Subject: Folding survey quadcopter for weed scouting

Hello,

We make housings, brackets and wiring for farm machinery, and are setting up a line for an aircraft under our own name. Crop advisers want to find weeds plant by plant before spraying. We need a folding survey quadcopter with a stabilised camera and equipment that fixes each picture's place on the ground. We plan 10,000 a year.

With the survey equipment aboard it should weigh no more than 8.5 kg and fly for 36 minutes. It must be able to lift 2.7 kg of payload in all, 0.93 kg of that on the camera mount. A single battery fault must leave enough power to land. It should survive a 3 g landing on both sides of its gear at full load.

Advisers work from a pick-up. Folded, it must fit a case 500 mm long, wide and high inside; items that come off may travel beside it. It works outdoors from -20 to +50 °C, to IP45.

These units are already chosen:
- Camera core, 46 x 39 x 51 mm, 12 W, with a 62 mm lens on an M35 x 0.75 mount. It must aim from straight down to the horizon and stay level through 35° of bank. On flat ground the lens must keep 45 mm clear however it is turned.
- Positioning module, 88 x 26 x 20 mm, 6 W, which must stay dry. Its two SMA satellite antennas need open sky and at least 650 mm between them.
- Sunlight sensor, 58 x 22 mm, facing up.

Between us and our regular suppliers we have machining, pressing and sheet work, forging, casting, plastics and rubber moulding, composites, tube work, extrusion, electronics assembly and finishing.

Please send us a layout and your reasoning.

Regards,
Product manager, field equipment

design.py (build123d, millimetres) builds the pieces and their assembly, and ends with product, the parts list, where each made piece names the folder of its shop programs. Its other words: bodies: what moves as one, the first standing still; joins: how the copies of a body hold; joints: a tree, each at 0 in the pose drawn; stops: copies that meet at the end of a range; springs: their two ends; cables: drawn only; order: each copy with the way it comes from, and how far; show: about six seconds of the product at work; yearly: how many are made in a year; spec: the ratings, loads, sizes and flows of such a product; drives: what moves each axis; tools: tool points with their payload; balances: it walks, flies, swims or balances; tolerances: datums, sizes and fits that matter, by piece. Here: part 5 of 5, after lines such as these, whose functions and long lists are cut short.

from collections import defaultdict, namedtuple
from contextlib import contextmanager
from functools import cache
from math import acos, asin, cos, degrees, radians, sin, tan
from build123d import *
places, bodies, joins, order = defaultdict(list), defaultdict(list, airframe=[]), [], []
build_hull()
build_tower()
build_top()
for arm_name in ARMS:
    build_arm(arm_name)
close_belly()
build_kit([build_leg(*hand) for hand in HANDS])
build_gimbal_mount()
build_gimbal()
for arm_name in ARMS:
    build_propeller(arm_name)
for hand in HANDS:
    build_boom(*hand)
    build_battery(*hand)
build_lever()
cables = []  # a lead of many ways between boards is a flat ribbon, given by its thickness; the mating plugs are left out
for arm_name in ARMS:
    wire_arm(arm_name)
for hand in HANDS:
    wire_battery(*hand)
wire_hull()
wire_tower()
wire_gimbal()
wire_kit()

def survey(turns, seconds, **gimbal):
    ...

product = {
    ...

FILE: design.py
    # 46.2 V (52.8 full), 60 A: two packs, each behind its own 80 A fuse and protection, by the battery leads to the power board's XT60 plugs.
    #   A pack blocks reverse current only while the two differ, as in a swap on the ground; takeoff needs both matched and switched through both ways,
    #   so that the rotors brake into the cells: 37 J in 0.1 s is 3.5 A a pack, and lifts the bus by under 0.5 V.
    #   From the XT30 plugs one pair an arm, 15 A (25 peak), to the motor drive board; three phase leads to each stator. No brakes or encoders.
    #   The drive's own hybrid capacitor and the link capacitor on its supply pads bear 8 A of ripple: 4 A hovering, 7.5 A at 15 A.
    #   Throttle and telemetry go from the flight board through the power board and each arm's signal lead.
    # 12 V, 0.3 A: on each drive board, for its gate drivers and the red and green of the arm lamp.
    # The power board has three 12 V converters, each behind its own fuse:
    #   flight, 1 A from a 100 V converter, backed through a diode by the system rail: the flight board's logic alone, 0.35 A;
    #   system, 5 A: vision computer with its fan 1.6 A, and behind a fuse two fans, four flood lamps and two beacons, 0.9 A;
    #   payload, 5 A: by the belly's ports, gimbal controller 3 A and camera 1 A, and behind a fuse the georeferencing module, 0.5 A.
    # The gimbal lead passes the coupling's contacts and the slip ring to the gimbal controller, which drives the three motors by their encoders
    #   and the gyro on the camera. It also carries the camera's Ethernet to the vision computer for the live view, and the second pulse and
    #   exposure mark from and to the georeferencing module. Surveys come off by the camera's card or USB socket.
    # 5 V and 3.3 V, 0.5 A: on the flight board, for inertial module and RTK receiver. It switches flood lamps and beacons apart.
    #   Cameras, rangers and both USB sockets hang on the vision computer's leads; the sunlight sensor plugs into the port socket.
    # The power button's line crosses the flight board to both packs, which switch their own outputs. Packs are charged off the aircraft.
    # The lock sensor tells the flight board of an open battery lever, which bars takeoff. In flight the motors are stopped from the remote.
    "cables": cables,
    "order": order,
    "show": [
        {"light": True, "seconds": 0.3},
        survey(2, 1.2, pitch=90), survey(4, 1.2, yaw=70, pitch=45), survey(7, 1.6, yaw=-60, roll=20),
        survey(9, 1, yaw=0, roll=-20, pitch=-15), survey(11, 1, roll=0, pitch=0),
    ],
    # 6.3 kg with batteries, plus an estimated 1.1 kg for gimbal, camera and kit; the weather rating is the airframe's, not the kit's
    "spec": {"grams": 7400, "volts": 46.2, "watts": 840, "run_hours": 0.6, "ip": 45, "celsius": [-20, 50], "use": "outdoor", "rpm": 3000,
             "hot": {"Battery cells-1": 30, "Battery cells-2": 30}},
}
